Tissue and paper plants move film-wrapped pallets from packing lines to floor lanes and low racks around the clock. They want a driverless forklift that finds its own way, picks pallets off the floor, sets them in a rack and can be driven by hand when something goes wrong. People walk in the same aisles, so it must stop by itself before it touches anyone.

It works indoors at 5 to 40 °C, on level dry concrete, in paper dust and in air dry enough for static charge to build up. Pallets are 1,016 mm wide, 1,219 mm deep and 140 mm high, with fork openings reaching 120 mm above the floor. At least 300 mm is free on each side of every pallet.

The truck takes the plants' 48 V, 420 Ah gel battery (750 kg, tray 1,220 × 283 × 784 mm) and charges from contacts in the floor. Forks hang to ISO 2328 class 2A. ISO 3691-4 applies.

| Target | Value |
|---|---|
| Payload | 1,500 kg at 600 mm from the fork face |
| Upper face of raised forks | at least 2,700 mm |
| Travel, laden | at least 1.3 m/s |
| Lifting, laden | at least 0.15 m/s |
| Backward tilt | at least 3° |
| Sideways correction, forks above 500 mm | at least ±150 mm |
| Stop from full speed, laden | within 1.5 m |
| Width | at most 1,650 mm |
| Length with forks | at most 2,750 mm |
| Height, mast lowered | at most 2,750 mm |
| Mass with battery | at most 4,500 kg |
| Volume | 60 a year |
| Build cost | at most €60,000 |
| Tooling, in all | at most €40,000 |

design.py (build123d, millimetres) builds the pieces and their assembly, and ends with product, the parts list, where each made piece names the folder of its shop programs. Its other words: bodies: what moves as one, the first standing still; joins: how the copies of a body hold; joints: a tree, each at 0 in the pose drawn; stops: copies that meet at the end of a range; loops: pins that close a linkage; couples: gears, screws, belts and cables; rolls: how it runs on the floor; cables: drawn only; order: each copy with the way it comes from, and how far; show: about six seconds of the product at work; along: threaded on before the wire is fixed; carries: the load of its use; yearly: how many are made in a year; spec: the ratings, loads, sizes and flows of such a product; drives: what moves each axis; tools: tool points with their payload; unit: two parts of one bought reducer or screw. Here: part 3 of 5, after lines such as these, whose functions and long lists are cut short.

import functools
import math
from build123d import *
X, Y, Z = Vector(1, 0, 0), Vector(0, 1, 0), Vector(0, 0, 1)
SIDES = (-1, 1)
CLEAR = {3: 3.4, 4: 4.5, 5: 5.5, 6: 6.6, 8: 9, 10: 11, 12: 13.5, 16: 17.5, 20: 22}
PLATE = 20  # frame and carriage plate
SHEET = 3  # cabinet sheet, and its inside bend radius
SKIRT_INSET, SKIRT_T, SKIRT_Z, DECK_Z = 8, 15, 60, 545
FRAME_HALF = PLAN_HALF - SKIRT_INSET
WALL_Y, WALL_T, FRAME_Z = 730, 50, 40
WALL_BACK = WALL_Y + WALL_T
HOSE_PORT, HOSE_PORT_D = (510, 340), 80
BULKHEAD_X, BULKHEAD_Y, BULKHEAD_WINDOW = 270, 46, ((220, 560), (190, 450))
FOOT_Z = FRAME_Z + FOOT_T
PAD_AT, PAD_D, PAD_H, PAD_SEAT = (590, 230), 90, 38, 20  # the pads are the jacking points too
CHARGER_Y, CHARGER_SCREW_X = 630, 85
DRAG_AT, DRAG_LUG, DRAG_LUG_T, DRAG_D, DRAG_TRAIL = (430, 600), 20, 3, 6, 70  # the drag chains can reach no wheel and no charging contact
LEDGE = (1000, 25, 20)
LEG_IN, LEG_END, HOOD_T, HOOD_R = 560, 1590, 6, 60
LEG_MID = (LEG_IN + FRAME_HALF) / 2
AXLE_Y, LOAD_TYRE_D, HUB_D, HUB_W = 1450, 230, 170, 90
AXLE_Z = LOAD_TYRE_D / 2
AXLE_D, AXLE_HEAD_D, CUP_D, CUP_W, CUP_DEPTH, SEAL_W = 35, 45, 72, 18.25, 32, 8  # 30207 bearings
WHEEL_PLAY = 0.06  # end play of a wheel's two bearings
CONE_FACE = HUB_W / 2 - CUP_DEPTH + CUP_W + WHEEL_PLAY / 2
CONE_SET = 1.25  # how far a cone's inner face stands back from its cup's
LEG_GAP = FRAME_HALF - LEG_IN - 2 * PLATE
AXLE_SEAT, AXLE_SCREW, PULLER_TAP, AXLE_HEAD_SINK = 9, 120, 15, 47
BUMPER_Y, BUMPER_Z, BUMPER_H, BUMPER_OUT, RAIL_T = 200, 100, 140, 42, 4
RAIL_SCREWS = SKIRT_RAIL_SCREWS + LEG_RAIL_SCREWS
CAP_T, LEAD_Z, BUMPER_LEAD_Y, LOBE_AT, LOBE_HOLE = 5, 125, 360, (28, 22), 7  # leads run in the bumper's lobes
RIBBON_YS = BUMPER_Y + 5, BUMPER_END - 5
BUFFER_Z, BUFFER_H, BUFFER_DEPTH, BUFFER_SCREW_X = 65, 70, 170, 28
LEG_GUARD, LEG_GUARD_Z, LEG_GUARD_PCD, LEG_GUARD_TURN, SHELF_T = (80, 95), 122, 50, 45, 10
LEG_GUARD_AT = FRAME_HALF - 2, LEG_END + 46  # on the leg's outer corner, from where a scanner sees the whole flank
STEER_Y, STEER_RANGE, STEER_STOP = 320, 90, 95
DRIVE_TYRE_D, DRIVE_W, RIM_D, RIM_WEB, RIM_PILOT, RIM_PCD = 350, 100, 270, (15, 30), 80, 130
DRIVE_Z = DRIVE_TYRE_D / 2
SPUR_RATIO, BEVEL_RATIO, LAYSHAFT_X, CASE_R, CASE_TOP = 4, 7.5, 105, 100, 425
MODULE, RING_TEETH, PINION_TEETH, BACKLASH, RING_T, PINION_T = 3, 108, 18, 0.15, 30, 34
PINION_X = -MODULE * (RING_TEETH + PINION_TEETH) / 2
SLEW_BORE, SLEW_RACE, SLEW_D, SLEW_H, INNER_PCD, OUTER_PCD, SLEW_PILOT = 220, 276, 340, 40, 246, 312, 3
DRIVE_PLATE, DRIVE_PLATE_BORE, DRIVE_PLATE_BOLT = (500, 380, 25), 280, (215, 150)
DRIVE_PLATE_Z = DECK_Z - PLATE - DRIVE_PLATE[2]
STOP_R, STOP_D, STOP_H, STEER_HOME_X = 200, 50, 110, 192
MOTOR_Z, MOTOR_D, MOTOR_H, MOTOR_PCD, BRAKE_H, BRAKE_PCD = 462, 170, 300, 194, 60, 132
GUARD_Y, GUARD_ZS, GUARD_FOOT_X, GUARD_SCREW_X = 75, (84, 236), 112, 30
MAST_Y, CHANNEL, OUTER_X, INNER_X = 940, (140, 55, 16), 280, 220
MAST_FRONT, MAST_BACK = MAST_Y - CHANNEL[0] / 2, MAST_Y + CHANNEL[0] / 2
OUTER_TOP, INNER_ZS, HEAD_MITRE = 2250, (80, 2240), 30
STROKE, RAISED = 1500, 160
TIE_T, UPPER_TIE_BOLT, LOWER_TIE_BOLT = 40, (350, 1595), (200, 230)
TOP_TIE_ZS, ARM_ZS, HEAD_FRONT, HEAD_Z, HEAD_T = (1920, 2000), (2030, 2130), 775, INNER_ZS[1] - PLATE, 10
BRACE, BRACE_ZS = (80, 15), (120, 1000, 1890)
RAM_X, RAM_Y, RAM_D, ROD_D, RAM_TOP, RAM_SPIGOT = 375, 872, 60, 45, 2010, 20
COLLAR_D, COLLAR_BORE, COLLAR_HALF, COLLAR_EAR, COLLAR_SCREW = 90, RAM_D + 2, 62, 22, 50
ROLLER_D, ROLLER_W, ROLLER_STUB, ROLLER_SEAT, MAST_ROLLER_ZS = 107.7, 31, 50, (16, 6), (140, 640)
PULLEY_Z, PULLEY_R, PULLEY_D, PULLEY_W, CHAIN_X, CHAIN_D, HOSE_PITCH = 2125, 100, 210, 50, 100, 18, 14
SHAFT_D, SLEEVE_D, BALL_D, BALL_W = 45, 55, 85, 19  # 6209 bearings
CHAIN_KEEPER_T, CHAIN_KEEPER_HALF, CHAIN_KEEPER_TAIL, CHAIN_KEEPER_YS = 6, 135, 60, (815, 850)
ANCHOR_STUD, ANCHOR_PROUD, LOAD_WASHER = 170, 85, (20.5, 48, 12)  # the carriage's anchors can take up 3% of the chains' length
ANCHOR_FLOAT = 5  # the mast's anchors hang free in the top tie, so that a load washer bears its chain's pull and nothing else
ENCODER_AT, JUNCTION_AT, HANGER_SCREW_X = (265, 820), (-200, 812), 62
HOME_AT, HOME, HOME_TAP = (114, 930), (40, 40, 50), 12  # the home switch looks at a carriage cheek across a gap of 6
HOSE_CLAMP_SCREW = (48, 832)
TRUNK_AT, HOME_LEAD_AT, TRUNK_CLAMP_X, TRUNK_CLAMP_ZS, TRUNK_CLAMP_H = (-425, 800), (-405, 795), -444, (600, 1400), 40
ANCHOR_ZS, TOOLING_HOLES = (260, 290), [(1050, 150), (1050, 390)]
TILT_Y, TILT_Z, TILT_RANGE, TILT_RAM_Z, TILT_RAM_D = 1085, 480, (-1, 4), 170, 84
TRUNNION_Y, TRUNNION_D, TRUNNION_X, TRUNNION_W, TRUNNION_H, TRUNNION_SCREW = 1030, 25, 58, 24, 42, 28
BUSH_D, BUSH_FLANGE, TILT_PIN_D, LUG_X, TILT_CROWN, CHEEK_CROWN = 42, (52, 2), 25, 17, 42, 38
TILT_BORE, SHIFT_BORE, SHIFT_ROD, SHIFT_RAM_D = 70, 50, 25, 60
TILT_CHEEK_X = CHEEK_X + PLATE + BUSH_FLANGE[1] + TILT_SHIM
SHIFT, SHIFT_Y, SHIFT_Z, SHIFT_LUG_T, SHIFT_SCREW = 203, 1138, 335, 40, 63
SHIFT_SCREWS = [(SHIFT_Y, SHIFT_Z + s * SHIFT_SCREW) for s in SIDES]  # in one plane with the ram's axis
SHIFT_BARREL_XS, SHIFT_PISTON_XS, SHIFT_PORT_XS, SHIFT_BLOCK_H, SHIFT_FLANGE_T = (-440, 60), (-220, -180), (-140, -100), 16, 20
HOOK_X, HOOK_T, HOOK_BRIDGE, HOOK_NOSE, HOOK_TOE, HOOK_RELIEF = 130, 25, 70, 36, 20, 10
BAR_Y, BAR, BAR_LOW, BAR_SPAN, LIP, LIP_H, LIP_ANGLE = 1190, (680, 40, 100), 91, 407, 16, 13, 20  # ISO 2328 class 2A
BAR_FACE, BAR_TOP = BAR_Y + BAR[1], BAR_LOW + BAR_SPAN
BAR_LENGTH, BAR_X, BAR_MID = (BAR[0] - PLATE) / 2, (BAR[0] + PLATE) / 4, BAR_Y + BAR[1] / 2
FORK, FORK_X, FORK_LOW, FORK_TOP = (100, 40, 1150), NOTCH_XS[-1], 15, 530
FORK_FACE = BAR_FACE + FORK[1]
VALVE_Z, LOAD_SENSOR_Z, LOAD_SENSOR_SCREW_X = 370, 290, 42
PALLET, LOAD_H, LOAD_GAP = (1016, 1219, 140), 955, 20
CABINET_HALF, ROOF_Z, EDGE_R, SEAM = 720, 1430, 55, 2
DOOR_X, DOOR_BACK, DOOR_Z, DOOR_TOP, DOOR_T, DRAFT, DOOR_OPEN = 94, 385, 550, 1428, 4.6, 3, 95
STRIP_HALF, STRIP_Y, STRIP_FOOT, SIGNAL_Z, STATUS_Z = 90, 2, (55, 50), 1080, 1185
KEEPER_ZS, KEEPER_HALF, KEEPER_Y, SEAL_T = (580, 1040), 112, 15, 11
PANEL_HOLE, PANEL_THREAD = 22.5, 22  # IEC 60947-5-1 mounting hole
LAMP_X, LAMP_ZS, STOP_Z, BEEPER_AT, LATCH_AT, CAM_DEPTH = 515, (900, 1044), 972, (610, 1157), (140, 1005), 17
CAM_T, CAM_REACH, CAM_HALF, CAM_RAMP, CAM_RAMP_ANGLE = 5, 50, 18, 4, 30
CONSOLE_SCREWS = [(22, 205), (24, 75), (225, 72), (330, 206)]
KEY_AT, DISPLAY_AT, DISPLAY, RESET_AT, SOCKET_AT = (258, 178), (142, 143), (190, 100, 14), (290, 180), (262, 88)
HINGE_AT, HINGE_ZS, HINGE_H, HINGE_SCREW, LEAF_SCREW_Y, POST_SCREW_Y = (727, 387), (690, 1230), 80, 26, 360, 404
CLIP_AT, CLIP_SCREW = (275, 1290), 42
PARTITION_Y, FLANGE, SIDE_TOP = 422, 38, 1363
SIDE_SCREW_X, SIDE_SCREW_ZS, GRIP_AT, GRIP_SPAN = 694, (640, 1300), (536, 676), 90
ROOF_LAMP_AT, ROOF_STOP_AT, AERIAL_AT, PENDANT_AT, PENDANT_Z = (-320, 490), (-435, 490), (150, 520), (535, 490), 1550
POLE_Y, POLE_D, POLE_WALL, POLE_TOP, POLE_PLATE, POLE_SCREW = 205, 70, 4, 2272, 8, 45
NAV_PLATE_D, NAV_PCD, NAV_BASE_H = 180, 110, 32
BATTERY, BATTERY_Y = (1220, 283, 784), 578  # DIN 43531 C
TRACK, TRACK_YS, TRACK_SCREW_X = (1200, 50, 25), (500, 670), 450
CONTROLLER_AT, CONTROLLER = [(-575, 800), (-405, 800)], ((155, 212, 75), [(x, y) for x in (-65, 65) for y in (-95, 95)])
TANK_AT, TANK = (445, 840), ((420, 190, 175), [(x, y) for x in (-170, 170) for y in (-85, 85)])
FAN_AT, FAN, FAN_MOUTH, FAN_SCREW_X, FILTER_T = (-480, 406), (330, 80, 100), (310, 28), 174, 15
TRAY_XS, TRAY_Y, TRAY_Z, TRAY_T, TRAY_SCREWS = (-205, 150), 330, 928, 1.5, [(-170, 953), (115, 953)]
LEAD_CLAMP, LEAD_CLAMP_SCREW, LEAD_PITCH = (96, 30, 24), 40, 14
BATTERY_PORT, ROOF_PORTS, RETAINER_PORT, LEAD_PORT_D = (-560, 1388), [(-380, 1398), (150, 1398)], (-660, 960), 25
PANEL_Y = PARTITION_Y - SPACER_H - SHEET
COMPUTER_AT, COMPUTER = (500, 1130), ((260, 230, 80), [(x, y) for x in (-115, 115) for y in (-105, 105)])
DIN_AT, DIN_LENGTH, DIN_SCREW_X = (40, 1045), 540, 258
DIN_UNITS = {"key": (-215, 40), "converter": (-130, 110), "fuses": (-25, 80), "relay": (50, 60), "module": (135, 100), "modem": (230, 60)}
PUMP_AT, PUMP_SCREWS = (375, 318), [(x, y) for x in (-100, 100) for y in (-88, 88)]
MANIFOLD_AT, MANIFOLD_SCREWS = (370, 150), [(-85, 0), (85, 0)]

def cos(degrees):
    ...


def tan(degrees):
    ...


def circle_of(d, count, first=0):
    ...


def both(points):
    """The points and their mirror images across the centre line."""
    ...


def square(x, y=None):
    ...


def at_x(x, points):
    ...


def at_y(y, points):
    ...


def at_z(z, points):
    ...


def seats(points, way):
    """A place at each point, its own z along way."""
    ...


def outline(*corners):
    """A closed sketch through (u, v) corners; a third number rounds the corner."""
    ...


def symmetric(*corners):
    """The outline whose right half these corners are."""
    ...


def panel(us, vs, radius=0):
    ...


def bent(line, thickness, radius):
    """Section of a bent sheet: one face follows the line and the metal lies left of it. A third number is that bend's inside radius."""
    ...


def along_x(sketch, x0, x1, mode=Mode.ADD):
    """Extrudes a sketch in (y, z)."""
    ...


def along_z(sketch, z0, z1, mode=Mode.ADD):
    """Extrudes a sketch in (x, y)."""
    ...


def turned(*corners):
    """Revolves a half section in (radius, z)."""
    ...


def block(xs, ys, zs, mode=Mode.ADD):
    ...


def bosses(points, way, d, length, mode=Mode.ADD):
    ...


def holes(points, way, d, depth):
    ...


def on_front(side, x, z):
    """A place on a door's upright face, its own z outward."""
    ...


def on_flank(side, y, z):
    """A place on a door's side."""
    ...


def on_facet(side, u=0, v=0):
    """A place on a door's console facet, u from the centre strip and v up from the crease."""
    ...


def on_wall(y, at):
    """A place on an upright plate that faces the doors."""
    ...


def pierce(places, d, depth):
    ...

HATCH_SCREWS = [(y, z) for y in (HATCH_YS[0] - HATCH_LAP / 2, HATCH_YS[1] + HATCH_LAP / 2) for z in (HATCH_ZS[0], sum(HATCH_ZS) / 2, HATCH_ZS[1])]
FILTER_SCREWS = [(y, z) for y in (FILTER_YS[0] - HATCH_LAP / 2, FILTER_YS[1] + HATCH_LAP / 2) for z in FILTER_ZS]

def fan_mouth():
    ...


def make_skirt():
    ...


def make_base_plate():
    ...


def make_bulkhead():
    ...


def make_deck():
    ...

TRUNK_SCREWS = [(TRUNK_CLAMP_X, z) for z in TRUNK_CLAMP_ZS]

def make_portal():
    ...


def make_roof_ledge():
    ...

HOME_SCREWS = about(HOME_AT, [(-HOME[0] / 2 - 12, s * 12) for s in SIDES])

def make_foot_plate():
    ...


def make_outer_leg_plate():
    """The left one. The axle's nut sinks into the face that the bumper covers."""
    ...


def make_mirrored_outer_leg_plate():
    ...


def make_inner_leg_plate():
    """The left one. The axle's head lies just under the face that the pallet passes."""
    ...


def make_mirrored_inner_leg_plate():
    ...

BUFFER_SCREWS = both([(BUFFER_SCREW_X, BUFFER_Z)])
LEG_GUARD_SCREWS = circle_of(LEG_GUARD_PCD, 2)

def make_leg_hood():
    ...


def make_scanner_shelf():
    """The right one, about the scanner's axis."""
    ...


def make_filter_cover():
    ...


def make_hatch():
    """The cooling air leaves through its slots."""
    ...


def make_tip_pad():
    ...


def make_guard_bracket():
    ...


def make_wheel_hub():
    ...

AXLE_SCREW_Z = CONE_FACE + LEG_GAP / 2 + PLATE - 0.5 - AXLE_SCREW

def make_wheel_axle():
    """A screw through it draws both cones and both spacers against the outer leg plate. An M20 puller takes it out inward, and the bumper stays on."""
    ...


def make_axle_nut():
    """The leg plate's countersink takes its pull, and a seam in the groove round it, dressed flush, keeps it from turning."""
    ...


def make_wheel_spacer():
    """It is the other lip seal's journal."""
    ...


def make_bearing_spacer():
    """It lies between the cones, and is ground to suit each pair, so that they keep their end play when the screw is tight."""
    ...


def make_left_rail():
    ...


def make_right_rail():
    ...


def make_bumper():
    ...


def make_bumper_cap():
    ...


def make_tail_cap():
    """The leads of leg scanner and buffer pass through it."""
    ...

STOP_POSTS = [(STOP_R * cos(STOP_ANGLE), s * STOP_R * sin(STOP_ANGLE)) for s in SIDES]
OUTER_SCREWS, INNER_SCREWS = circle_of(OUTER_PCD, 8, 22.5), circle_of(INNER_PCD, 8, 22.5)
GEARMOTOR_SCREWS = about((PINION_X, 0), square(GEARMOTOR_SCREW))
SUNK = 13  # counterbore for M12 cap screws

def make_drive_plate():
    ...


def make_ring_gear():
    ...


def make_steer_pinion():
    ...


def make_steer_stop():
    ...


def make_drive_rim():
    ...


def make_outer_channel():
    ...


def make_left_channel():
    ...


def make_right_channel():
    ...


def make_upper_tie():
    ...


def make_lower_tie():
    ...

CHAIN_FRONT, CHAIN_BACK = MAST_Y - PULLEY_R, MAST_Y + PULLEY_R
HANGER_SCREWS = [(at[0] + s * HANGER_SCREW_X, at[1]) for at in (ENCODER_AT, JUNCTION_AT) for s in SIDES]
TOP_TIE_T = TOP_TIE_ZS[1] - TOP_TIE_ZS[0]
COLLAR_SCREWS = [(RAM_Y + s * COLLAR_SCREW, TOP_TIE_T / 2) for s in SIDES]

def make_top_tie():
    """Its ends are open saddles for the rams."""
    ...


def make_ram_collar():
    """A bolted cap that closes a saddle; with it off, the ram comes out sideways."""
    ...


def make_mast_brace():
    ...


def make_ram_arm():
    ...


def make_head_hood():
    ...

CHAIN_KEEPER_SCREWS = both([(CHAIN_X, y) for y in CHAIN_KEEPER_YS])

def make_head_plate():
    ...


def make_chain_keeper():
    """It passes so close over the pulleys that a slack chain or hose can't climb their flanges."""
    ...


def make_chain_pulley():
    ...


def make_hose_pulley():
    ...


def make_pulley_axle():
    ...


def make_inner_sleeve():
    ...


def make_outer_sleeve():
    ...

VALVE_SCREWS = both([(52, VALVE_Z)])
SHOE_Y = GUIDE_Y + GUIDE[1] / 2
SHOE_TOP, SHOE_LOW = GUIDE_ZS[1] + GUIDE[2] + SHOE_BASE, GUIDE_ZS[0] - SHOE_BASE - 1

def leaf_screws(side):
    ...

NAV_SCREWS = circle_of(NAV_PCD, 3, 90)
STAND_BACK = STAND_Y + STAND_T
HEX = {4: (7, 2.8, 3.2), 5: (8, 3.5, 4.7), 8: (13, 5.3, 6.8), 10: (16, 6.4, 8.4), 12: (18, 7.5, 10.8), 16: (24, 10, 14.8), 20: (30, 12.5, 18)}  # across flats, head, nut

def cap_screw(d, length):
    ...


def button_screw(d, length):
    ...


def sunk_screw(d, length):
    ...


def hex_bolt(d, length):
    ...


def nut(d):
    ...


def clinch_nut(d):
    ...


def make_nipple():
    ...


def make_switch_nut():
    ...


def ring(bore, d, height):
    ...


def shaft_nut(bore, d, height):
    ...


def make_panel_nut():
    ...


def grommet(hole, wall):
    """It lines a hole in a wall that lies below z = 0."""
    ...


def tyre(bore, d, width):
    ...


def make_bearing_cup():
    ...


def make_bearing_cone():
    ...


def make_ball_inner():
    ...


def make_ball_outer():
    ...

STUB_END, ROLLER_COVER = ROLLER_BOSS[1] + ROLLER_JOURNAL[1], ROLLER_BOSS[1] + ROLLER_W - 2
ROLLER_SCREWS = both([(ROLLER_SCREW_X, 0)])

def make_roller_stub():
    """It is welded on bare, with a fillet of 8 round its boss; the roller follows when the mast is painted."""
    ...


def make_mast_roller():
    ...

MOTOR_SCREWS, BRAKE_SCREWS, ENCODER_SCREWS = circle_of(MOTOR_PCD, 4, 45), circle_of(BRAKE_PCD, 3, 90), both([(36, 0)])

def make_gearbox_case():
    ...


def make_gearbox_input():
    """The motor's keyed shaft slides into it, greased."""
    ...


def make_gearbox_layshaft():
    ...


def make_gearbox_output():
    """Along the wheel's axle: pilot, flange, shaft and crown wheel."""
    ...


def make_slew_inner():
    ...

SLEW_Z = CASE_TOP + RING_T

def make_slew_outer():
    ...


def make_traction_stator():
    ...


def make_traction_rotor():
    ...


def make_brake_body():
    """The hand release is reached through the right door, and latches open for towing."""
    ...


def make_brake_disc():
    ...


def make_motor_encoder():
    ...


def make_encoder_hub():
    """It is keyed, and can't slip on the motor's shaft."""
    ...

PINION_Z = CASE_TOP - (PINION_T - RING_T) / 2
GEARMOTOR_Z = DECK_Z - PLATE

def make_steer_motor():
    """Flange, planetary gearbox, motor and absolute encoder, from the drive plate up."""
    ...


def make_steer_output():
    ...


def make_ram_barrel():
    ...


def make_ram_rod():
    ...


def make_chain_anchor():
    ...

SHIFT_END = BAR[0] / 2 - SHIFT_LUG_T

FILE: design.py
SHIFT_TIP, SHIFT_COLLAR, SHIFT_TOP = SHIFT_END + SHIFT_LUG_T + 23, -TILT_CHEEK_X - PLATE, SHIFT_Z + SHIFT_RAM_D / 2


def make_shift_barrel():
    """The hoses meet a port block, and from it a transfer tube leads to each end of the bore."""
    (cap, gland), (low, high) = SHIFT_BARREL_XS, SHIFT_PISTON_XS
    ends = low - SHIFT, high + SHIFT
    with BuildPart() as barrel:
        bosses([(cap, SHIFT_Y, SHIFT_Z)], X, SHIFT_RAM_D, gland - cap)
        along_x(panel((SHIFT_Y - 42, SHIFT_Y + 34), (SHIFT_Z - 78, SHIFT_Z + 78), 8), SHIFT_COLLAR - SHIFT_FLANGE_T, SHIFT_COLLAR)
        for x0, x1 in [SHIFT_PORT_XS, *[(end, end) for end in ends]]:
            block((x0 - 14, x1 + 14), (SHIFT_Y - 14, SHIFT_Y + 14), (SHIFT_TOP - 5, SHIFT_TOP + SHIFT_BLOCK_H))
        for port, end, s in zip(SHIFT_PORT_XS, ends, SIDES):
            bosses([(port, SHIFT_Y, SHIFT_TOP + 4)], s * X, 10, abs(end - port))
        holes([(ends[0], SHIFT_Y, SHIFT_Z)], X, SHIFT_BORE, ends[1] - ends[0])
        holes([(0, SHIFT_Y, SHIFT_Z)], X, SHIFT_ROD + 0.1, gland)
        holes(at_x(SHIFT_COLLAR, SHIFT_SCREWS), -X, CLEAR[10], SHIFT_FLANGE_T)
    return barrel.part


def make_shift_rod():
    """It ends in a self-aligning coupler, so that the shoes' play puts no side load on the gland."""
    (low, high), piston, r = SHIFT_PISTON_XS, SHIFT_BORE / 2 - 0.05, SHIFT_ROD / 2
    with BuildPart() as rod:
        turned((0, low), (piston, low), (piston, high), (r, high), (r, SHIFT_END - 30), (18, SHIFT_END - 30), (18, SHIFT_END), (8, SHIFT_END), (8, SHIFT_TIP), (0, SHIFT_TIP))
    return rod.part


FORK_BLADE, FORK_TIP = FORK_LOW + FORK[1], FORK_FACE + FORK[2]
FORK_BORE_Z, LOCK_Y = FORK_BLADE - 9, BAR_FACE - LIP / 2


def make_fork():
    w, claw = FORK[0] / 2, BAR_FACE - LIP - 0.5
    with BuildPart() as fork:
        along_x(outline((BAR_FACE, FORK_LOW, 30), (FORK_FACE + 500, FORK_LOW), (FORK_TIP, FORK_BLADE - 18), (FORK_TIP, FORK_BLADE), (FORK_FACE, FORK_BLADE, 18), (FORK_FACE, FORK_TOP, 10), (BAR_Y + 2, FORK_TOP, 10),
                        (BAR_Y + 2, BAR_TOP - 11), (claw - 11 * tan(LIP_ANGLE), BAR_TOP - 11), (claw, BAR_TOP), (BAR_FACE, BAR_TOP), (BAR_FACE, BAR_LOW - 2), (claw, BAR_LOW - 2),
                        (claw - 12 * tan(LIP_ANGLE), BAR_LOW + 10), (BAR_Y + 2, BAR_LOW + 10), (BAR_Y + 2, BAR_LOW - 26, 8), (BAR_FACE, BAR_LOW - 26)), -w, w)
        for s in SIDES:
            along_z(outline((s * w, FORK_TIP - 90), (s * w, FORK_TIP), (s * 22, FORK_TIP)), FORK_LOW, FORK_BLADE, Mode.SUBTRACT)
        holes([(0, FORK_TIP, FORK_BORE_Z)], -Y, 8, FORK_TIP - BAR_FACE)
        holes([(0, LOCK_Y, FORK_TOP)], -Z, 15.6, FORK_TOP - BAR_TOP)
    return fork.part


def make_fork_lock():
    with BuildPart() as pin:
        turned((0, BAR_TOP - FORK_TOP - 11), (7.75, BAR_TOP - FORK_TOP - 11), (7.75, 0), (11, 0), (11, 10, 3), (0, 10))
    return pin.part


def make_tip_sensor():
    with BuildPart() as sensor:
        bosses([(0, 0, 0)], Z, 7.9, 40)
    return sensor.part


EAR_T = 8  # the mounting flange of cased units


def cased(size, screws, d=6):
    """A unit on a mounting flange that stands out at both ends."""
    w, h, depth = size
    with BuildPart() as unit:
        along_z(panel((-w / 2, w / 2), (-h / 2, h / 2), 5), 0, EAR_T)
        along_z(panel((-w / 2, w / 2), (20 - h / 2, h / 2 - 20), 5), EAR_T, depth)
        holes(at_z(0, screws), Z, CLEAR[d], EAR_T)
    return unit.part


def with_studs(unit, studs, d=14):
    with BuildPart() as piece:
        add(cased(*unit))
        bosses(at_z(unit[0][2], studs), Z, d, 10)
    return piece.part


CONTROLLER_STUDS = [(-50, -62), (-20, -62), (-30, 62), (0, 62), (30, 62)]  # B+, B-, U, V, W
STEER_STUDS = [(-60, -15), (-30, -15), (0, -15)]
POLE_STUDS, CONTROL_STUD = [(0, -20), (0, 20)], (13, 0)


def make_controller():
    with BuildPart() as controller:
        add(with_studs(CONTROLLER, CONTROLLER_STUDS))
        block((25, 70), (-20, 10), (CONTROLLER[0][2], CONTROLLER[0][2] + 10))
    return controller.part


def make_computer():
    w, h, depth = COMPUTER[0]
    with BuildPart() as computer:
        add(cased(*COMPUTER))
        with Locations((20, 0, depth)), GridLocations(18, 0, 11, 1):
            Box(9, h - 70, 16, mode=Mode.SUBTRACT)
    return computer.part


def make_tank():
    w, h, depth = TANK[0]
    with BuildPart() as tank:
        add(cased(*TANK))
        block((4 - w / 2, w / 2 - 4), (24 - h / 2, h / 2 - 24), (EAR_T, depth - 4), Mode.SUBTRACT)
        bosses([(-120, h / 2 - 20, 120)], Y, 50, 25)
        bosses([(140, h / 2 - 20, 120)], Y, 70, 20)
    return tank.part


PUMP_AXIS = 95


def make_pump_set():
    with BuildPart() as pump:
        along_z(panel((-120, 120), (-102, 102), 10), 0, EAR_T)
        block((-90, 90), (-50, 50), (EAR_T, 40))
        bosses([(-140, 0, PUMP_AXIS)], X, 156, 280)
        bosses([(140, 0, PUMP_AXIS)], X, 110, 30)
        along_x(panel((-42, 42), (PUMP_AXIS - 50, PUMP_AXIS + 50), 20), 170, 260)
        bosses([(-140, y, PUMP_AXIS + 30) for y in (-28, 0, 28)], -X, 16, 10)
        holes(at_z(0, PUMP_SCREWS), Z, CLEAR[8], EAR_T)
    return pump.part

def make_manifold():
    with BuildPart() as manifold:
        along_z(panel((-100, 100), (-40, 40), 5), 0, EAR_T)
        block((-70, 70), (-40, 40), (EAR_T, 110))
        bosses([(x, 0, 110) for x in (-46, 0, 46)], Z, 38, 60)
        bosses([(0, -40, 70)], -Y, 16, 14)  # the hand valve for emergency lowering faces the right door
        bosses([(0, -54, 70)], -Y, 34, 14)
        holes(at_z(0, MANIFOLD_SCREWS), Z, CLEAR[8], EAR_T)
    return manifold.part


def make_diverter():
    with BuildPart() as valve:
        along_z(panel((-64, 64), (-30, 30), 4), 0, EAR_T)
        block((-40, 40), (-40, 40), (0, 56))
        holes([(x, 0, 0) for x, _ in VALVE_SCREWS], Z, CLEAR[8], EAR_T)
    return valve.part


def make_hose_clamp():
    """About the middle line's axis."""
    x, y = HOSE_CLAMP_SCREW[0], HOSE_CLAMP_SCREW[1] - CHAIN_FRONT
    with BuildPart() as clamp:
        along_z(panel((-x - 12, x + 12), (y - 10, y + 10), 4), 0, EAR_T)
        along_z(panel((-32, 32), (-18, 18), 4), 0, 24)
        holes(both([(HOSE_PITCH, 0, 0)]), Z, 12, 24)
        holes([(0, 0, 0)], Z, 10, 24)
        holes(both([(x, y, 0)]), Z, CLEAR[6], EAR_T)
    return clamp.part


def make_trunk_clamp():
    with BuildPart() as clamp:
        block((TRUNK_CLAMP_X - 10, HOME_LEAD_AT[0] + 10), (WALL_BACK, WALL_BACK + TRUNK_CLAMP_H), (-15, 15))
        holes([(*TRUNK_AT, -15)], Z, 12, 30)
        holes([(*HOME_LEAD_AT, -15)], Z, 5, 30)
        holes([(TRUNK_CLAMP_X, WALL_BACK, 0)], Y, CLEAR[6], TRUNK_CLAMP_H)
    return clamp.part


def make_lead_clamp():
    width, length, height = LEAD_CLAMP
    with BuildPart() as clamp:
        along_z(panel((-width / 2, width / 2), (-length / 2, length / 2), 4), 0, height)
        for k, d in zip(range(-2, 3), (5, 10, 10, 10, 5)):
            holes([(k * LEAD_PITCH, -length / 2, height / 2)], Y, d, length)
        holes(both([(LEAD_CLAMP_SCREW, 0, 0)]), Z, CLEAR[6], height)
    return clamp.part


def make_tray():
    """Power leads lie in front of the divider, and signal leads behind it."""
    t = TRAY_T
    with BuildPart() as tray:
        along_x(bent([(TRAY_Y, TRAY_Z + 18), (TRAY_Y, TRAY_Z), (PARTITION_Y, TRAY_Z), (PARTITION_Y, TRAY_Z + 35)], t, t), *TRAY_XS)
        block(TRAY_XS, (TRAY_Y + 39, TRAY_Y + 40), (TRAY_Z + t, TRAY_Z + 18))
        holes(at_y(PARTITION_Y, TRAY_SCREWS), -Y, CLEAR[6], t)
    return tray.part


# Bought electrics


def make_battery():
    """Cells and terminals lie below the tray's rim."""
    w, d, h = BATTERY
    with BuildPart() as battery:
        along_z(panel((-w / 2, w / 2), (-d / 2, d / 2), 10), 0, h)
        block((6 - w / 2, w / 2 - 6), (6 - d / 2, d / 2 - 6), (h - 30, h), Mode.SUBTRACT)
        with Locations((0, 0, h - 30)), GridLocations(100, 132, 12, 2):
            Box(94, 126, 14, align=(Align.CENTER, Align.CENTER, Align.MIN))
            Cylinder(14, 26, align=(Align.CENTER, Align.CENTER, Align.MIN))
        for s in SIDES:
            block((BATTERY_PORT[0] + s * 20 - 11, BATTERY_PORT[0] + s * 20 + 11), (-12, 12), (h - 30, h))
    return battery.part


def make_track():
    length, width, height = TRACK
    with BuildPart() as track:
        along_x(symmetric((width / 2, 0), (width / 2, height - 8), (width / 2 - 3, height - 8), (width / 2 - 3, 3)), -length / 2, length / 2)
        bosses([(x, 3 - width / 2, height - 10) for x in range(-575, 576, 50)], Y, 20, width - 6)
        holes(both([(TRACK_SCREW_X, 0, 0)]), Z, CLEAR[8], 3)
    return track.part


def make_charger():
    with BuildPart() as collector:
        along_z(panel((-100, 100), (-50, 50), 8), 0, EAR_T)
        block((-70, 70), (-50, 50), (EAR_T, 28))
        for s in SIDES:
            block((s * 15, s * 55), (-40, 40), (28, 36))
        holes(both([(CHARGER_SCREW_X, 0, 0)]), Z, CLEAR[8], EAR_T)
    return collector.part


def make_drag_lug():
    """The chain hangs in its ear, and drains the frame's static charge past the insulating tyres."""
    size, t = DRAG_LUG, DRAG_LUG_T
    with BuildPart() as lug:
        along_x(bent([(size, -size), (size, 0), (-size / 2, 0)], t, t), -size / 2, size / 2)
        holes([(0, 0, 0)], -Z, CLEAR[8], t)
        holes([(0, size, DRAG_D - size)], -Y, DRAG_D, t)
    return lug.part


def make_guard_scanner():
    low, top = GUARD_ZS
    with BuildPart() as scanner:
        turned((0, low), (47, low), (38, low + 30), (0, low + 30))
        along_z(outline((-49, -49, 40), (49, -49, 40), (49, 49, 5), (-49, 49, 5)), low + 30, top)
        holes(both([(GUARD_SCREW_X, 0, top)]), -Z, 6, 12)
    return scanner.part


def make_leg_scanner():
    """It stands on z = 0 and sees 135 degrees to each side of +y, over the buffer and the side bumper."""
    r, h = LEG_GUARD[0] / 2, LEG_GUARD[1]
    with BuildPart() as scanner:
        turned((0, 0), (r, 0), (r, h - 40, 3), (30, h - 40), (37, h - 8), (r - 2, h - 8), (r - 2, h, 3), (0, h))
        along_z(symmetric((10, -36), (16, -20)), h - 40, h - 8)
        holes(at_z(0, LEG_GUARD_SCREWS), Z, 6, 12)
    return scanner.part


def make_nav_base():
    with BuildPart() as base:
        turned((0, 0), (78, 0), (78, NAV_BASE_H - 6), (72, NAV_BASE_H), (10.05, NAV_BASE_H), (10.05, 20), (20.05, 20), (20.05, 10), (0, 10))
        holes(at_z(0, NAV_SCREWS), Z, 6, 14)
    return base.part


def make_nav_head():
    with BuildPart() as head:
        turned((0, 10.05), (20, 10.05), (20, 19.95), (10, 19.95), (10, NAV_BASE_H + 1), (70, NAV_BASE_H + 1), (70, 132, 14), (19, 135), (19, 176, 10), (0, 176))
        block((-22, 22), (-75, -62), (62, 108), Mode.SUBTRACT)
    return head.part


STEM, LATCH_STEM = 22, 14  # length of a panel fitting's thread


def fitting(*head, stem=STEM):
    """A panel fitting: a head of that half section on a threaded stem."""
    with BuildPart() as piece:
        turned((0, -stem), (PANEL_THREAD / 2, -stem), (PANEL_THREAD / 2, 0), *head)
    return piece.part


def make_signal_lamp():
    with BuildPart() as lamp:
        along_z(panel((-14, 14), (-85, 65), 12), 0, 14)
        fillet(lamp.edges().group_by(Axis.Z)[-1], 6)
        bosses([(0, 0, 0)], -Z, PANEL_THREAD, STEM)
    return lamp.part


def make_display():
    w, h, depth = DISPLAY
    with BuildPart() as display:
        along_z(panel((-w / 2, w / 2), (-h / 2, h / 2), 5), 0, depth)
        block((12 - w / 2, w / 2 - 12), (12 - h / 2, h / 2 - 12), (depth - 2, depth), Mode.SUBTRACT)
        bosses([(0, 0, 0)], -Z, PANEL_THREAD, STEM)
    return display.part


def make_key_switch():
    with BuildPart() as switch:
        add(fitting((22, 0), (22, 10, 3), (0, 10)))
        block((-4, 4), (-19, 19), (10, 24))
    return switch.part


def make_latch_body():
    with BuildPart() as body:
        add(fitting((17, 0), (17, 5, 2), (0, 5), stem=LATCH_STEM))
        holes([(0, 0, 5)], -Z, 12.1, LATCH_STEM + 5)
    return body.part


SPINDLE_END = 0.2 - CAM_DEPTH - CAM_T


def make_latch_handle():
    """The lever points to -x and the cam to +x."""
    with BuildPart() as handle:
        along_z(panel((-82, 14), (-14, 14), 12), 8, 22)
        fillet(handle.edges().group_by(Axis.Z)[-1], 4)
        turned((0, -CAM_DEPTH), (8, -CAM_DEPTH), (8, -LATCH_STEM - 0.1), (6, -LATCH_STEM - 0.1), (6, 5.1), (13, 5.1), (13, 8), (0, 8))
        block((-4, 4), (-4, 4), (SPINDLE_END, -CAM_DEPTH))
        holes([(0, 0, SPINDLE_END)], Z, 5, 12)
    return handle.part


HINGE_OUT = HINGE_AT[0] - CABINET_HALF


def door_leaf_section():
    """Seen from above, about the pin of a right-hand hinge."""
    face = on_flank(1, HINGE_AT[1], 0).position.X - HINGE_AT[0]
    return outline(*[(face + dx + y * tan(DRAFT), y) for dx, y in ((0, -8), (3 / cos(DRAFT), -8), (3 / cos(DRAFT), -42), (0, -42))])


def make_hinge_leaf():
    with BuildPart() as leaf:
        along_z(door_leaf_section(), -HINGE_H / 2, HINGE_H / 2)
        bosses([(0, 0, -18)], Z, 13, 36)
        block((1 - HINGE_OUT, -3), (-10, -2), (-18, 18))
        holes([(0, 0, -18)], Z, 6.1, 36)
        pierce([Pos(-HINGE_AT[0], -HINGE_AT[1]) * on_flank(1, LEAF_SCREW_Y, s * HINGE_SCREW) for s in SIDES], CLEAR[5], 4)
    return leaf.part


def make_hinge_post():
    """The noses on its knuckles stop the door."""
    with BuildPart() as leaf:
        block((-HINGE_OUT, 3 - HINGE_OUT), (8, 30), (-HINGE_H / 2, HINGE_H / 2))
        for s in SIDES:
            bosses([(0, 0, s * 18.1)], s * Z, 13, HINGE_H / 2 - 18.1)
            block((-HINGE_OUT, -3), (2, 10), (s * 18.1, s * HINGE_H / 2))
            block((0, 14), (-3.8, 4), (s * 18.1, s * HINGE_H / 2))
        along_z(Rot(Z=DOOR_OPEN) * door_leaf_section(), -HINGE_H / 2, HINGE_H / 2, Mode.SUBTRACT)
        bosses([(0, 0, -HINGE_H / 2)], Z, 6, HINGE_H)
        holes([(-HINGE_OUT, POST_SCREW_Y - HINGE_AT[1], s * HINGE_SCREW) for s in SIDES], X, CLEAR[5], 3)
    return leaf.part


CORD_D = 10


def make_cord_clip():
    with BuildPart() as clip:
        along_z(panel((-11, 11), (-55, 55), 8), 0, 3)
        block((-11, 11), (-32, 32), (3, 22))
        holes([(0, -32, 14)], Y, CORD_D + 1, 64)
        block((-4, 4), (-32, 32), (14, 22), Mode.SUBTRACT)
        holes([(0, s * CLIP_SCREW, 0) for s in SIDES], Z, CLEAR[5], 3)
    return clip.part


def make_grip():
    half = GRIP_SPAN / 2
    with BuildPart() as grip:
        along_x(symmetric((half - 7, 17, 5), (half - 7, 0), (half + 7, 0), (half + 7, 26, 12)), -7, 7)
        holes([(0, s * half, 0) for s in SIDES], Z, 5, 12)
    return grip.part


def make_pendant():
    with BuildPart() as pendant:
        along_z(symmetric((58, -60, 22), (76, -5, 22), (24, 60, 20)), 0, 48)
        fillet(pendant.edges().group_by(Axis.Z)[-1], 10)
        bosses([(0, 28, 48)], Z, 30, 12)
        bosses([(x, -22, 48) for x in (-36, -12, 12, 36)], Z, 16, 4)
        holes([(0, 0, 0)], Z, 5, 12)
    return pendant.part


MAGNET_D, MAGNET_H = 32, 7


def make_pot_magnet():
    with BuildPart() as magnet:
        turned((0, -MAGNET_H), (MAGNET_D / 2, -MAGNET_H), (MAGNET_D / 2, 0), (2.5, 0), (2.5, 9), (0, 9))
    return magnet.part


def make_fan():
    """It hangs from z = 0, draws through the filter in its guides and blows up between the heat plate's fins."""
    length, depth, height = FAN
    floor = -height - FILTER_T
    with BuildPart() as fan:
        along_z(panel((-FAN_SCREW_X - 10, FAN_SCREW_X + 10), (-22, 22), 5), -EAR_T, 0)
        along_x(outline((22, 0), (22, -height, 8), (22 - depth, -height, 8), (22 - depth, -45, 20), (-22, -20), (-22, 0)), -length / 2, length / 2)
        block((-length / 2, length / 2), (22 - depth, 22), (floor - 3, 10 - height))
        block((-length / 2, length / 2 - 3), (25 - depth, 19), (floor, -height), Mode.SUBTRACT)
        block((10 - length / 2, length / 2 - 10), (30 - depth, 14), (floor - 3, floor), Mode.SUBTRACT)
        along_z(fan_mouth(), -30, 0, Mode.SUBTRACT)
        holes(both([(FAN_SCREW_X, 0, 0)]), -Z, CLEAR[6], EAR_T)
    return fan.part


def make_fan_filter():
    """It slides out by its tab, which ends just behind the filter cover."""
    length, depth, height = FAN
    floor, middle, tip = -height - FILTER_T, 22 - depth / 2, 0.3 - FRAME_HALF - FAN_AT[0]
    with BuildPart() as cassette:
        block((-length / 2, length / 2 - 3), (25.3 - depth, 18.7), (floor, -height - 0.3))
        along_z(panel((tip, 10 - length / 2), (middle - 20, middle + 20), 8), floor, floor + 3)
        holes([(tip + 20, middle, floor)], Z, 24, 3)
    return cassette.part


def make_din_rail():
    """EN 60715 rail, 35 x 7.5."""
    with BuildPart() as rail:
        along_x(symmetric((13.5, 0), (13.5, 6.5), (17.5, 6.5), (17.5, 7.5), (12.5, 7.5), (12.5, 1)), -DIN_LENGTH / 2, DIN_LENGTH / 2)
        holes(both([(DIN_SCREW_X, 0, 0)]), Z, CLEAR[5], 1)
    return rail.part


DIN_H, DIN_DEPTH = 100, 100


def din_unit(name):
    w = DIN_UNITS[name][1] / 2
    with BuildPart() as unit:
        along_x(symmetric((DIN_H / 2, 3), (DIN_H / 2, DIN_DEPTH - 25), (30, DIN_DEPTH - 25), (28, DIN_DEPTH)), -w, w)
        along_x(symmetric((16, 3), (16, 6.5), (17.5, 6.5), (17.5, 7.5)), -w, w, Mode.SUBTRACT)
    return unit.part


def make_horn():
    with BuildPart() as horn:
        block((-15, 15), (-15, 45), (0, EAR_T))
        block((-15, 15), (39, 45), (0, 60))
        bosses([(0, 45, 60)], Y, 90, 35)
        holes([(0, 0, 0)], Z, CLEAR[8], EAR_T)
    return horn.part


def proximity_switch(length):
    """Its sensing face lies on z = 0."""
    with BuildPart() as switch:
        turned((0, 0), (6, 0), (6, length), (4, length + 6), (0, length + 6))
    return switch.part


def hanger(height):
    """A box that hangs from z = 0 by two ears."""
    with BuildPart() as box:
        along_z(panel((-HANGER_SCREW_X - 10, HANGER_SCREW_X + 10), (-20, 20), 5), -EAR_T, 0)
        along_z(panel((-50, 50), (-36, 36), 10), -height, 0)
        holes(both([(HANGER_SCREW_X, 0, 0)]), -Z, CLEAR[6], EAR_T)
    return box.part


def make_home_switch():
    """Its sensing face looks to +x."""
    w, depth, h = HOME
    with BuildPart() as switch:
        along_z(panel((-w / 2, w / 2), (-depth / 2, depth / 2), 3), 0, h)
        along_z(panel((-w / 2 - 20, 0), (-depth / 2, depth / 2), 3), 0, EAR_T)
        holes([(x - HOME_AT[0], y - HOME_AT[1], 0) for x, y in HOME_SCREWS], Z, CLEAR[5], EAR_T)
    return switch.part


def make_load_sensor():
    with BuildPart() as sensor:
        block((-52, 52), (-16, 16), (0, EAR_T))
        block((-30, 30), (-20, 16), (0, 60))
        bosses([(0, 16, 38)], Y, 26, 4)
        holes(both([(LOAD_SENSOR_SCREW_X, 0, 0)]), Z, CLEAR[6], EAR_T)
    return sensor.part


def make_door_seal():
    with BuildPart() as seal:
        along_z(outline((-8, 0), (-8, -SEAL_T, 1), (8, -SEAL_T, 1), (8, 0)), KEEPER_ZS[0], LATCH_AT[1] - 60)
    return seal.part


def make_ribbon_switch():
    with BuildPart() as ribbon:
        block((-8, 8), RIBBON_YS, (RAIL_T, RAIL_T + 5))
    return ribbon.part


def make_leg_buffer():
    inner = (FRAME_HALF - LEG_IN) / 2
    with BuildPart() as buffer:
        along_z(outline((-inner, 0), (inner + BUMPER_OUT, 0), (inner + BUMPER_OUT, BUFFER_DEPTH, 25), (-inner, BUFFER_DEPTH, 25)), -BUFFER_H / 2, BUFFER_H / 2)
        holes(both([(BUFFER_SCREW_X, 0, 0)]), Y, CLEAR[6], EAR_T)
        holes(both([(BUFFER_SCREW_X, EAR_T, 0)]), Y, 14, BUFFER_DEPTH)
    return buffer.part


# The work: a block pallet with three tiers of cases


def make_pallet():
    w, length, h = PALLET
    with BuildPart() as pallet:
        for k in range(7):
            block((-w / 2, w / 2), (k * (length - 140) / 6, k * (length - 140) / 6 + 140), (0, 20))
        for x in (-w / 2 + 50, 0, w / 2 - 50):
            block((x - 50, x + 50), (0, length), (-20, 0))
            block((x - 50, x + 50), (0, length), (20 - h, 40 - h))
            for y in (80, length / 2, length - 80):
                block((x - 50, x + 50), (y - 80, y + 80), (40 - h, -20))
    return pallet.part


def make_load():
    w, length, _ = PALLET
    with BuildPart() as load:
        block((-w / 2, w / 2), (0, length), (0, LOAD_H))
        for z in (LOAD_H / 4, 3 * LOAD_H / 4):
            block((-w / 2, w / 2), (0, length), (z - 3, z + 3), Mode.SUBTRACT)
            block((6 - w / 2, w / 2 - 6), (6, length - 6), (z - 3, z + 3))
    return load.part


def copies_of(piece, places):
    return [place * piece for place in places]


def across(x, y=0, z=0):
    """Left and right, the same way round."""
    return [Pos(s * x, y, z) for s in SIDES]


def outward(x, y, z):
    """Left and right, each with its own z pointing outward."""
    return [Pos(s * x, y, z) * Rot(Y=90 * s) for s in SIDES]


def opposed(x, y, z=0):
    """Left and right, the left one turned end for end."""
    return [Pos(-x, y, z) * Rot(Z=180), Pos(x, y, z)]


def facing_in(x, y, z=0):
    """Left and right, each with its own y pointing inward."""
    return [Pos(s * x, y, z) * Rot(Z=90 * s) for s in SIDES]


def behind(places, depth):
    """On the far side of a wall of that depth."""
    return [place * Pos(0, 0, -depth) * FLIP for place in places]


def lifted(places, height):
    return [place * Pos(0, 0, height) for place in places]


FLIP = Rot(X=180)

if __name__ == "__main__":
    steer, stage, carriage = Pos(0, STEER_Y), Pos(0, 0, RAISED), Pos(0, 0, 2 * RAISED)
    on = lambda link, places: [link * place for place in places]
    wheels = outward(LEG_MID, AXLE_Y, AXLE_Z)
    wheel_sides = [wheel * turn for wheel in wheels for turn in (Location(), FLIP)]
    cups = lifted(wheel_sides, HUB_W / 2 - CUP_DEPTH)
    flanks = outward(FRAME_HALF, 0, BUMPER_Z)
    drive_wheel = steer * Pos(0, 0, DRIVE_Z) * Rot(Y=90)
    motor = steer * Pos(0, 0, MOTOR_Z)
    brake, motor_encoder = motor * Pos(0, 0, MOTOR_H), motor * Pos(0, 0, MOTOR_H + BRAKE_H)
    pinion = steer * Pos(PINION_X, 0) * Rot(Z=180 / PINION_TEETH)
    pulley_axis = stage * Pos(0, MAST_Y, PULLEY_Z) * Rot(Y=90)
    pulleys = [pulley_axis * Pos(0, 0, s * CHAIN_X) for s in SIDES]
    pulley_bearings = [pulley * turn * Pos(0, 0, PULLEY_W / 2 - BALL_W) for pulley in pulleys for turn in (Location(), FLIP)]
    sleeves = [pulley_axis * FLIP, pulley_axis]
    mast_rollers = [stage * p for z in MAST_ROLLER_ZS for p in outward(INNER_X, MAST_Y, z)]
    top_seats, carriage_seats = across(CHAIN_X, CHAIN_FRONT, TOP_TIE_ZS[1]), on(carriage, across(CHAIN_X, CHAIN_BACK, ANCHOR_ZS[1]))
    anchor_nuts = behind(top_seats, TOP_TIE_T + LOAD_WASHER[2]) + behind(carriage_seats, ANCHOR_ZS[1] - ANCHOR_ZS[0])
    on_carriage = lambda y, z: carriage * Plane(origin=(0, y, z), x_dir=X, z_dir=Y).location
    tilt_ram = on_carriage(TRUNNION_Y, TILT_RAM_Z)
    shoes = on(carriage, [p * FLIP for p in across(HOOK_X, SHOE_Y, SHOE_TOP)] + across(HOOK_X, SHOE_Y, SHOE_LOW))
    bars = lambda s: on(carriage, [Pos(s * BAR_X, BAR_FACE, BAR_TOP), Pos(-s * BAR_X, BAR_FACE, BAR_LOW) * Rot(Y=180)])
    axles = lifted(wheels, -CONE_FACE)
    leg_guards = [Pos(s * LEG_GUARD_AT[0], LEG_GUARD_AT[1], LEG_GUARD_Z) * Rot(Z=-s * LEG_GUARD_TURN) for s in SIDES]
    on_legs = lambda y, points: seats([(s * LEG_MID + x, y, z) for s in SIDES for x, z in points], Y)
    on_stand = lambda at, x: Plane(origin=(at[0], STAND_BACK, at[1]), x_dir=x, z_dir=Y).location
    tilt_axis = carriage * Pos(0, TILT_Y, TILT_Z) * Rot(Y=90)
    tilt_pin = carriage * Pos(-LUG_X - PLATE, TILT_Y, TILT_RAM_Z) * Rot(Y=90)
    shift_axis = carriage * Pos(0, SHIFT_Y, SHIFT_Z) * Rot(Y=90)
    pallet = carriage * Pos(0, FORK_FACE + LOAD_GAP, FORK_BLADE)
    lamps = [on_front(s, LAMP_X, z) for s in SIDES for z in LAMP_ZS]
    door_stops = [on_front(s, LAMP_X, STOP_Z) for s in SIDES]
    beepers = [on_front(s, *BEEPER_AT) for s in SIDES]
    latches = [on_front(-1, *LATCH_AT), on_front(1, *LATCH_AT) * Rot(Z=180)]
    console_screws = [on_facet(s, *at) for s in SIDES for at in CONSOLE_SCREWS]
    on_console = lambda side, at: on_facet(side, *at) * Pos(0, 0, SHEET)
    hinges = [Pos(s * HINGE_AT[0], HINGE_AT[1], z) * Rot(Y=90 - 90 * s) for s in SIDES for z in HINGE_ZS]
    leaves = leaf_screws(-1) + leaf_screws(1)
    roof_fittings = [Pos(*at, ROOF_Z) for at in (ROOF_LAMP_AT, ROOF_STOP_AT, AERIAL_AT)]
    signal = on_wall(STRIP_Y, (0, SIGNAL_Z))
    grips = [Plane(origin=(s * CABINET_HALF, *GRIP_AT), x_dir=s * Y, z_dir=s * X).location for s in SIDES]
    nav = Pos(0, POLE_Y, POLE_TOP + POLE_PLATE)
    pendant = on_wall(PENDANT_AT[1] - MAGNET_H, (PENDANT_AT[0], PENDANT_Z))
    din = on_wall(PANEL_Y, DIN_AT)
    hex_m20, panel_nut, nipple = hex_bolt(20, 80), make_panel_nut(), make_nipple()
    km7, hub, load_tyre, chain_pulley = shaft_nut(AXLE_D, 52, 9), make_wheel_hub(), tyre(HUB_D, LOAD_TYRE_D, HUB_W), make_chain_pulley()

    assembly = Compound(children=[
        Pos(0, 0, SKIRT_Z) * make_base_plate(),  # Base plate-1
        *copies_of(make_bulkhead(), across(BULKHEAD_X + PLATE / 2)),  # Bulkhead
        Pos(0, WALL_Y) * make_portal(),  # Portal-1
        Location() * make_skirt(),  # Skirt-1
        Pos(0, 0, DECK_Z) * make_deck(),  # Deck-1
        Pos(0, WALL_Y - LEDGE[1] / 2, ROOF_Z - SHEET - LEDGE[2] / 2) * make_roof_ledge(),  # Roof ledge-1
        Pos(0, 0, FRAME_Z) * make_foot_plate(),  # Foot plate-1
        Pos(-LEG_IN - PLATE / 2, 0) * make_inner_leg_plate(),  # Inner leg plate-1
        Pos(LEG_IN + PLATE / 2, 0) * make_mirrored_inner_leg_plate(),  # Mirrored inner leg plate-1
        Pos(PLATE / 2 - FRAME_HALF, 0) * make_outer_leg_plate(),  # Outer leg plate-1
        Pos(FRAME_HALF - PLATE / 2, 0) * make_mirrored_outer_leg_plate(),  # Mirrored outer leg plate-1
        *copies_of(make_axle_nut(), lifted(wheels, LEG_GAP / 2 + AXLE_SEAT)),  # Axle nut
        *copies_of(make_leg_hood(), across(LEG_MID)),  # Leg hood
        *copies_of(make_scanner_shelf(), [Pos(s * LEG_GUARD_AT[0], LEG_GUARD_AT[1], LEG_GUARD_Z - SHELF_T / 2) * Rot(Y=90 - 90 * s) for s in SIDES]),  # Scanner shelf
        Pos(FRAME_HALF, 0) * make_hatch(),  # Hatch-1
        *copies_of(button_screw(6, 16), seats(at_x(FRAME_HALF + SHEET, HATCH_SCREWS), X)),  # Hatch screw
        Pos(-FRAME_HALF - SHEET, 0) * make_filter_cover(),  # Filter cover-1
        *copies_of(button_screw(6, 16), seats(at_x(-FRAME_HALF - SHEET, FILTER_SCREWS), -X)),  # Filter cover screw
        *copies_of(make_tip_pad(), across(*PAD_AT, SKIRT_Z - PAD_H)),  # Anti-tip pad
        *copies_of(cap_screw(16, 35), seats(at_z(SKIRT_Z - PAD_H + PAD_SEAT, both([PAD_AT])), -Z)),  # Pad screw
        Pos(0, CHARGER_Y, SKIRT_Z) * FLIP * make_charger(),  # Charging collector-1
        *copies_of(cap_screw(8, 25), seats(at_z(SKIRT_Z - EAR_T, both([(CHARGER_SCREW_X, CHARGER_Y)])), -Z)),  # Collector screw
        *copies_of(make_drag_lug(), across(*DRAG_AT, SKIRT_Z)),  # Drag chain lug
        *copies_of(cap_screw(8, 20), seats(at_z(SKIRT_Z - DRAG_LUG_T, both([DRAG_AT])), -Z)),  # Drag chain screw
        Pos(0, GUARD_Y) * make_guard_bracket(),  # Scanner bracket-1
        Pos(0, GUARD_Y) * make_guard_scanner(),  # Safety scanner-1
        *copies_of(cap_screw(6, 12), across(GUARD_SCREW_X, GUARD_Y, GUARD_ZS[1] + 4)),  # Safety scanner screw
        *copies_of(cap_screw(6, 30), seats(at_z(SKIRT_Z, both([(GUARD_FOOT_X, GUARD_Y)])), -Z)),  # Scanner bracket screw
        *copies_of(clinch_nut(6), across(GUARD_FOOT_X, GUARD_Y, SKIRT_Z + PLATE + 4)),  # Scanner bracket nut
        *copies_of(hub, wheels),  # Wheel hub
        *copies_of(load_tyre, wheels),  # Load tyre
        *copies_of(make_bearing_cup(), cups),  # Bearing cup
        *copies_of(make_bearing_cone(), lifted(cups, WHEEL_PLAY / 2)),  # Bearing cone
        *copies_of(ring(AXLE_HEAD_D, CUP_D + 0.3, SEAL_W), lifted(wheel_sides, HUB_W / 2 - SEAL_W)),  # Wheel seal
        *copies_of(make_bearing_spacer(), lifted(wheels, CUP_W - CONE_FACE - CONE_SET)),  # Bearing spacer
        *copies_of(make_wheel_spacer(), lifted(wheels, CONE_FACE)),  # Wheel spacer
        *copies_of(make_wheel_axle(), axles),  # Wheel axle
        *copies_of(cap_screw(10, AXLE_SCREW), behind(axles, -AXLE_SCREW_Z)),  # Axle screw
        flanks[0] * make_left_rail(),  # Left bumper rail-1
        flanks[1] * make_right_rail(),  # Right bumper rail-1
        *copies_of(button_screw(6, 16), [p for s in SIDES for p in seats(at_x(s * (FRAME_HALF + RAIL_T), RAIL_SCREWS), s * X)]),  # Rail screw
        *copies_of(grommet(LEAD_PORT_D, RAIL_T + SKIRT_T), outward(FRAME_HALF + RAIL_T, BUMPER_LEAD_Y, LEAD_Z)),  # Skirt grommet
        *copies_of(make_ribbon_switch(), flanks),  # Ribbon switch
        *copies_of(make_bumper(), flanks),  # Bumper
        *copies_of(make_bumper_cap(), on(Pos(0, BUMPER_Y), flanks)),  # Bumper cap
        *copies_of(make_tail_cap(), on(Pos(0, LEG_END), flanks)),  # Tail cap
        *copies_of(make_leg_buffer(), [Pos(s * LEG_MID, LEG_END, BUFFER_Z) * Rot(Y=90 - 90 * s) for s in SIDES]),  # Leg buffer
        *copies_of(cap_screw(6, 16), on_legs(LEG_END + EAR_T, BUFFER_SCREWS)),  # Buffer screw
        *copies_of(make_leg_scanner(), leg_guards),  # Leg scanner
        *copies_of(button_screw(6, 20), behind([guard * Pos(*at) for guard in leg_guards for at in LEG_GUARD_SCREWS], SHELF_T)),  # Leg scanner screw
        steer * make_gearbox_case(),  # Gearbox case-1
        steer * make_gearbox_input(),  # Gearbox input-1
        steer * Pos(LAYSHAFT_X, 0) * make_gearbox_layshaft(),  # Gearbox layshaft-1
        drive_wheel * make_gearbox_output(),  # Gearbox output-1
        drive_wheel * make_drive_rim(),  # Drive rim-1
        drive_wheel * tyre(RIM_D, DRIVE_TYRE_D, DRIVE_W),  # Drive tyre-1
        *copies_of(hex_bolt(12, 30), on(drive_wheel, seats(at_z(RIM_WEB[0], circle_of(RIM_PCD, 5)), -Z))),  # Wheel bolt
        steer * Pos(0, 0, CASE_TOP) * make_ring_gear(),  # Ring gear-1
        steer * Pos(0, 0, SLEW_Z) * make_slew_inner(),  # Slewing inner ring-1
        steer * Pos(0, 0, SLEW_Z) * make_slew_outer(),  # Slewing outer ring-1
        *copies_of(cap_screw(10, 80), on(steer, seats(at_z(SLEW_Z + SLEW_H, INNER_SCREWS), Z))),  # Inner ring screw
        motor * make_traction_stator(),  # Traction stator-1
        motor * make_traction_rotor(),  # Traction rotor-1

        *copies_of(cap_screw(8, 30), on(motor, seats(at_z(14, MOTOR_SCREWS), Z))),  # Motor screw
        brake * make_brake_body(),  # Brake body-1
        brake * make_brake_disc(),  # Brake disc-1
        *copies_of(cap_screw(8, 70), on(motor_encoder, seats(at_z(0, BRAKE_SCREWS), Z))),  # Brake screw
        motor_encoder * make_motor_encoder(),  # Motor encoder-1
        motor_encoder * make_encoder_hub(),  # Encoder hub-1
        *copies_of(cap_screw(4, 10), on(motor_encoder, seats(at_z(3, ENCODER_SCREWS), Z))),  # Encoder screw
        steer * Pos(0, 0, DRIVE_PLATE_Z) * make_drive_plate(),  # Drive plate-1
        *copies_of(cap_screw(12, 30), on(steer, seats(at_z(GEARMOTOR_Z - SUNK, OUTER_SCREWS), Z))),  # Outer ring screw
        *copies_of(make_steer_stop(), on(steer, seats(at_z(DRIVE_PLATE_Z - STOP_H, STOP_POSTS), Z))),  # Steer stop
        *copies_of(cap_screw(12, 30), on(steer, seats(at_z(GEARMOTOR_Z - SUNK, STOP_POSTS), Z))),  # Steer stop screw
        steer * Pos(PINION_X, 0, GEARMOTOR_Z) * make_steer_motor(),  # Steer gearmotor-1
        pinion * Pos(0, 0, GEARMOTOR_Z) * make_steer_output(),  # Steer output shaft-1
        *copies_of(cap_screw(8, 30), on(steer, seats(at_z(GEARMOTOR_Z + 12, GEARMOTOR_SCREWS), Z))),  # Gearmotor screw
        pinion * Pos(0, 0, PINION_Z) * make_steer_pinion(),  # Steer pinion-1
        pinion * Pos(0, 0, PINION_Z) * FLIP * ring(8.4, 35, 3),  # Pinion washer-1
        pinion * Pos(0, 0, PINION_Z - 3) * FLIP * cap_screw(8, 20),  # Pinion screw-1
        steer * Pos(STEER_HOME_X, 0, CASE_TOP + 2) * proximity_switch(110),  # Steer home switch-1
        steer * Pos(STEER_HOME_X, 0, GEARMOTOR_Z) * make_switch_nut(),  # Switch nut-1
        *copies_of(cap_screw(16, 45), on(steer, seats(at_z(DRIVE_PLATE_Z, square(*DRIVE_PLATE_BOLT)), -Z))),  # Drive plate screw
        *copies_of(make_outer_channel(), facing_in(OUTER_X, MAST_Y)),  # Outer channel
        Pos(0, 0, LOWER_TIE_BOLT[1]) * make_lower_tie(),  # Lower tie-1
        Pos(0, 0, UPPER_TIE_BOLT[1]) * make_upper_tie(),  # Upper tie-1
        Pos(0, 0, TOP_TIE_ZS[0]) * make_top_tie(),  # Top tie-1
        *copies_of(make_ram_collar(), opposed(RAM_X, RAM_Y, TOP_TIE_ZS[0])),  # Ram collar
        *copies_of(cap_screw(10, 40), [Pos(0, 0, TOP_TIE_ZS[0]) * p for s in SIDES for p in seats(at_x(s * (RAM_X + COLLAR_EAR), COLLAR_SCREWS), s * X)]),  # Collar screw
        *copies_of(hex_m20, seats(at_y(WALL_Y, both([UPPER_TIE_BOLT, LOWER_TIE_BOLT])), -Y)),  # Mast bolt
        *copies_of(make_ram_barrel(), opposed(RAM_X, RAM_Y)),  # Lift barrel
        *copies_of(make_ram_rod(), across(RAM_X, RAM_Y, RAISED)),  # Lift rod
        *copies_of(cap_screw(12, 40), seats(at_z(FRAME_Z, both([(RAM_X, RAM_Y)])), -Z)),  # Ram foot screw
        *copies_of(cap_screw(16, 130), across(RAM_X, RAM_Y, ARM_ZS[1] + RAISED)),  # Rod screw
        *copies_of(make_chain_anchor(), lifted(top_seats, ANCHOR_FLOAT) + lifted(carriage_seats, ANCHOR_PROUD)),  # Chain anchor
        *copies_of(ring(*LOAD_WASHER), behind(top_seats, TOP_TIE_T)),  # Chain load washer
        *copies_of(nut(20), anchor_nuts),  # Anchor nut
        *copies_of(nut(20), lifted(anchor_nuts, HEX[20][2]) + carriage_seats),  # Anchor locknut
        Pos(0, CHAIN_FRONT, TOP_TIE_ZS[1]) * make_hose_clamp(),  # Hose clamp-1
        *copies_of(cap_screw(6, 20), across(*HOSE_CLAMP_SCREW, TOP_TIE_ZS[1] + EAR_T)),  # Hose clamp screw
        *copies_of(make_trunk_clamp(), [Pos(0, 0, z) for z in TRUNK_CLAMP_ZS]),  # Cable clamp
        *copies_of(cap_screw(6, 50), seats(at_y(WALL_BACK + TRUNK_CLAMP_H, TRUNK_SCREWS), Y)),  # Cable clamp screw
        *copies_of(grommet(HOSE_PORT_D, WALL_T), seats(at_y(WALL_BACK, both([HOSE_PORT])), Y)),  # Portal grommet
        Pos(*ENCODER_AT, TOP_TIE_ZS[0]) * hanger(210),  # Height encoder-1
        Pos(*JUNCTION_AT, TOP_TIE_ZS[0]) * hanger(190),  # Junction box-1
        *copies_of(cap_screw(6, 20), seats(at_z(TOP_TIE_ZS[0] - EAR_T, HANGER_SCREWS), -Z)),  # Hanger screw
        Pos(*HOME_AT, FOOT_Z) * make_home_switch(),  # Lift home switch-1
        *copies_of(cap_screw(5, 16), seats(at_z(FOOT_Z + EAR_T, HOME_SCREWS), Z)),  # Home switch screw
        facing_in(INNER_X, MAST_Y, RAISED)[0] * make_left_channel(),  # Left inner channel-1
        facing_in(INNER_X, MAST_Y, RAISED)[1] * make_right_channel(),  # Right inner channel-1
        *copies_of(make_mast_brace(), [stage * Pos(0, MAST_FRONT, z) for z in BRACE_ZS]),  # Mast brace
        *copies_of(make_ram_arm(), [stage * Pos(0, 0, sum(ARM_ZS) / 2) * Rot(Y=90 - 90 * s) for s in SIDES]),  # Ram arm
        stage * make_head_hood(),  # Head hood-1
        stage * Pos(0, 0, HEAD_Z) * make_head_plate(),  # Head plate-1
        stage * make_chain_keeper(),  # Chain keeper-1
        *copies_of(button_screw(8, 20), on(stage, seats(at_z(INNER_ZS[1] + CHAIN_KEEPER_T, CHAIN_KEEPER_SCREWS), Z))),  # Chain keeper screw
        *copies_of(make_roller_stub(), mast_rollers),  # Roller stub
        *copies_of(make_mast_roller(), mast_rollers),  # Mast roller
        *copies_of(sunk_screw(5, 16), [roller * Pos(*at, ROLLER_COVER) for roller in mast_rollers for at in ROLLER_SCREWS]),  # Roller screw
        *copies_of(chain_pulley, pulleys),  # Chain pulley
        *copies_of(make_ball_outer(), pulley_bearings),  # Pulley bearing outer
        *copies_of(make_ball_inner(), pulley_bearings),  # Pulley bearing inner
        pulley_axis * make_hose_pulley(),  # Hose pulley-1
        *copies_of(make_inner_sleeve(), lifted(sleeves, PULLEY_W / 2 + 0.25)),  # Inner sleeve
        *copies_of(make_outer_sleeve(), lifted(sleeves, CHAIN_X + PULLEY_W / 2 + 0.25)),  # Outer sleeve
        pulley_axis * Pos(0, 0, -INNER_X) * make_pulley_axle(),  # Pulley axle-1
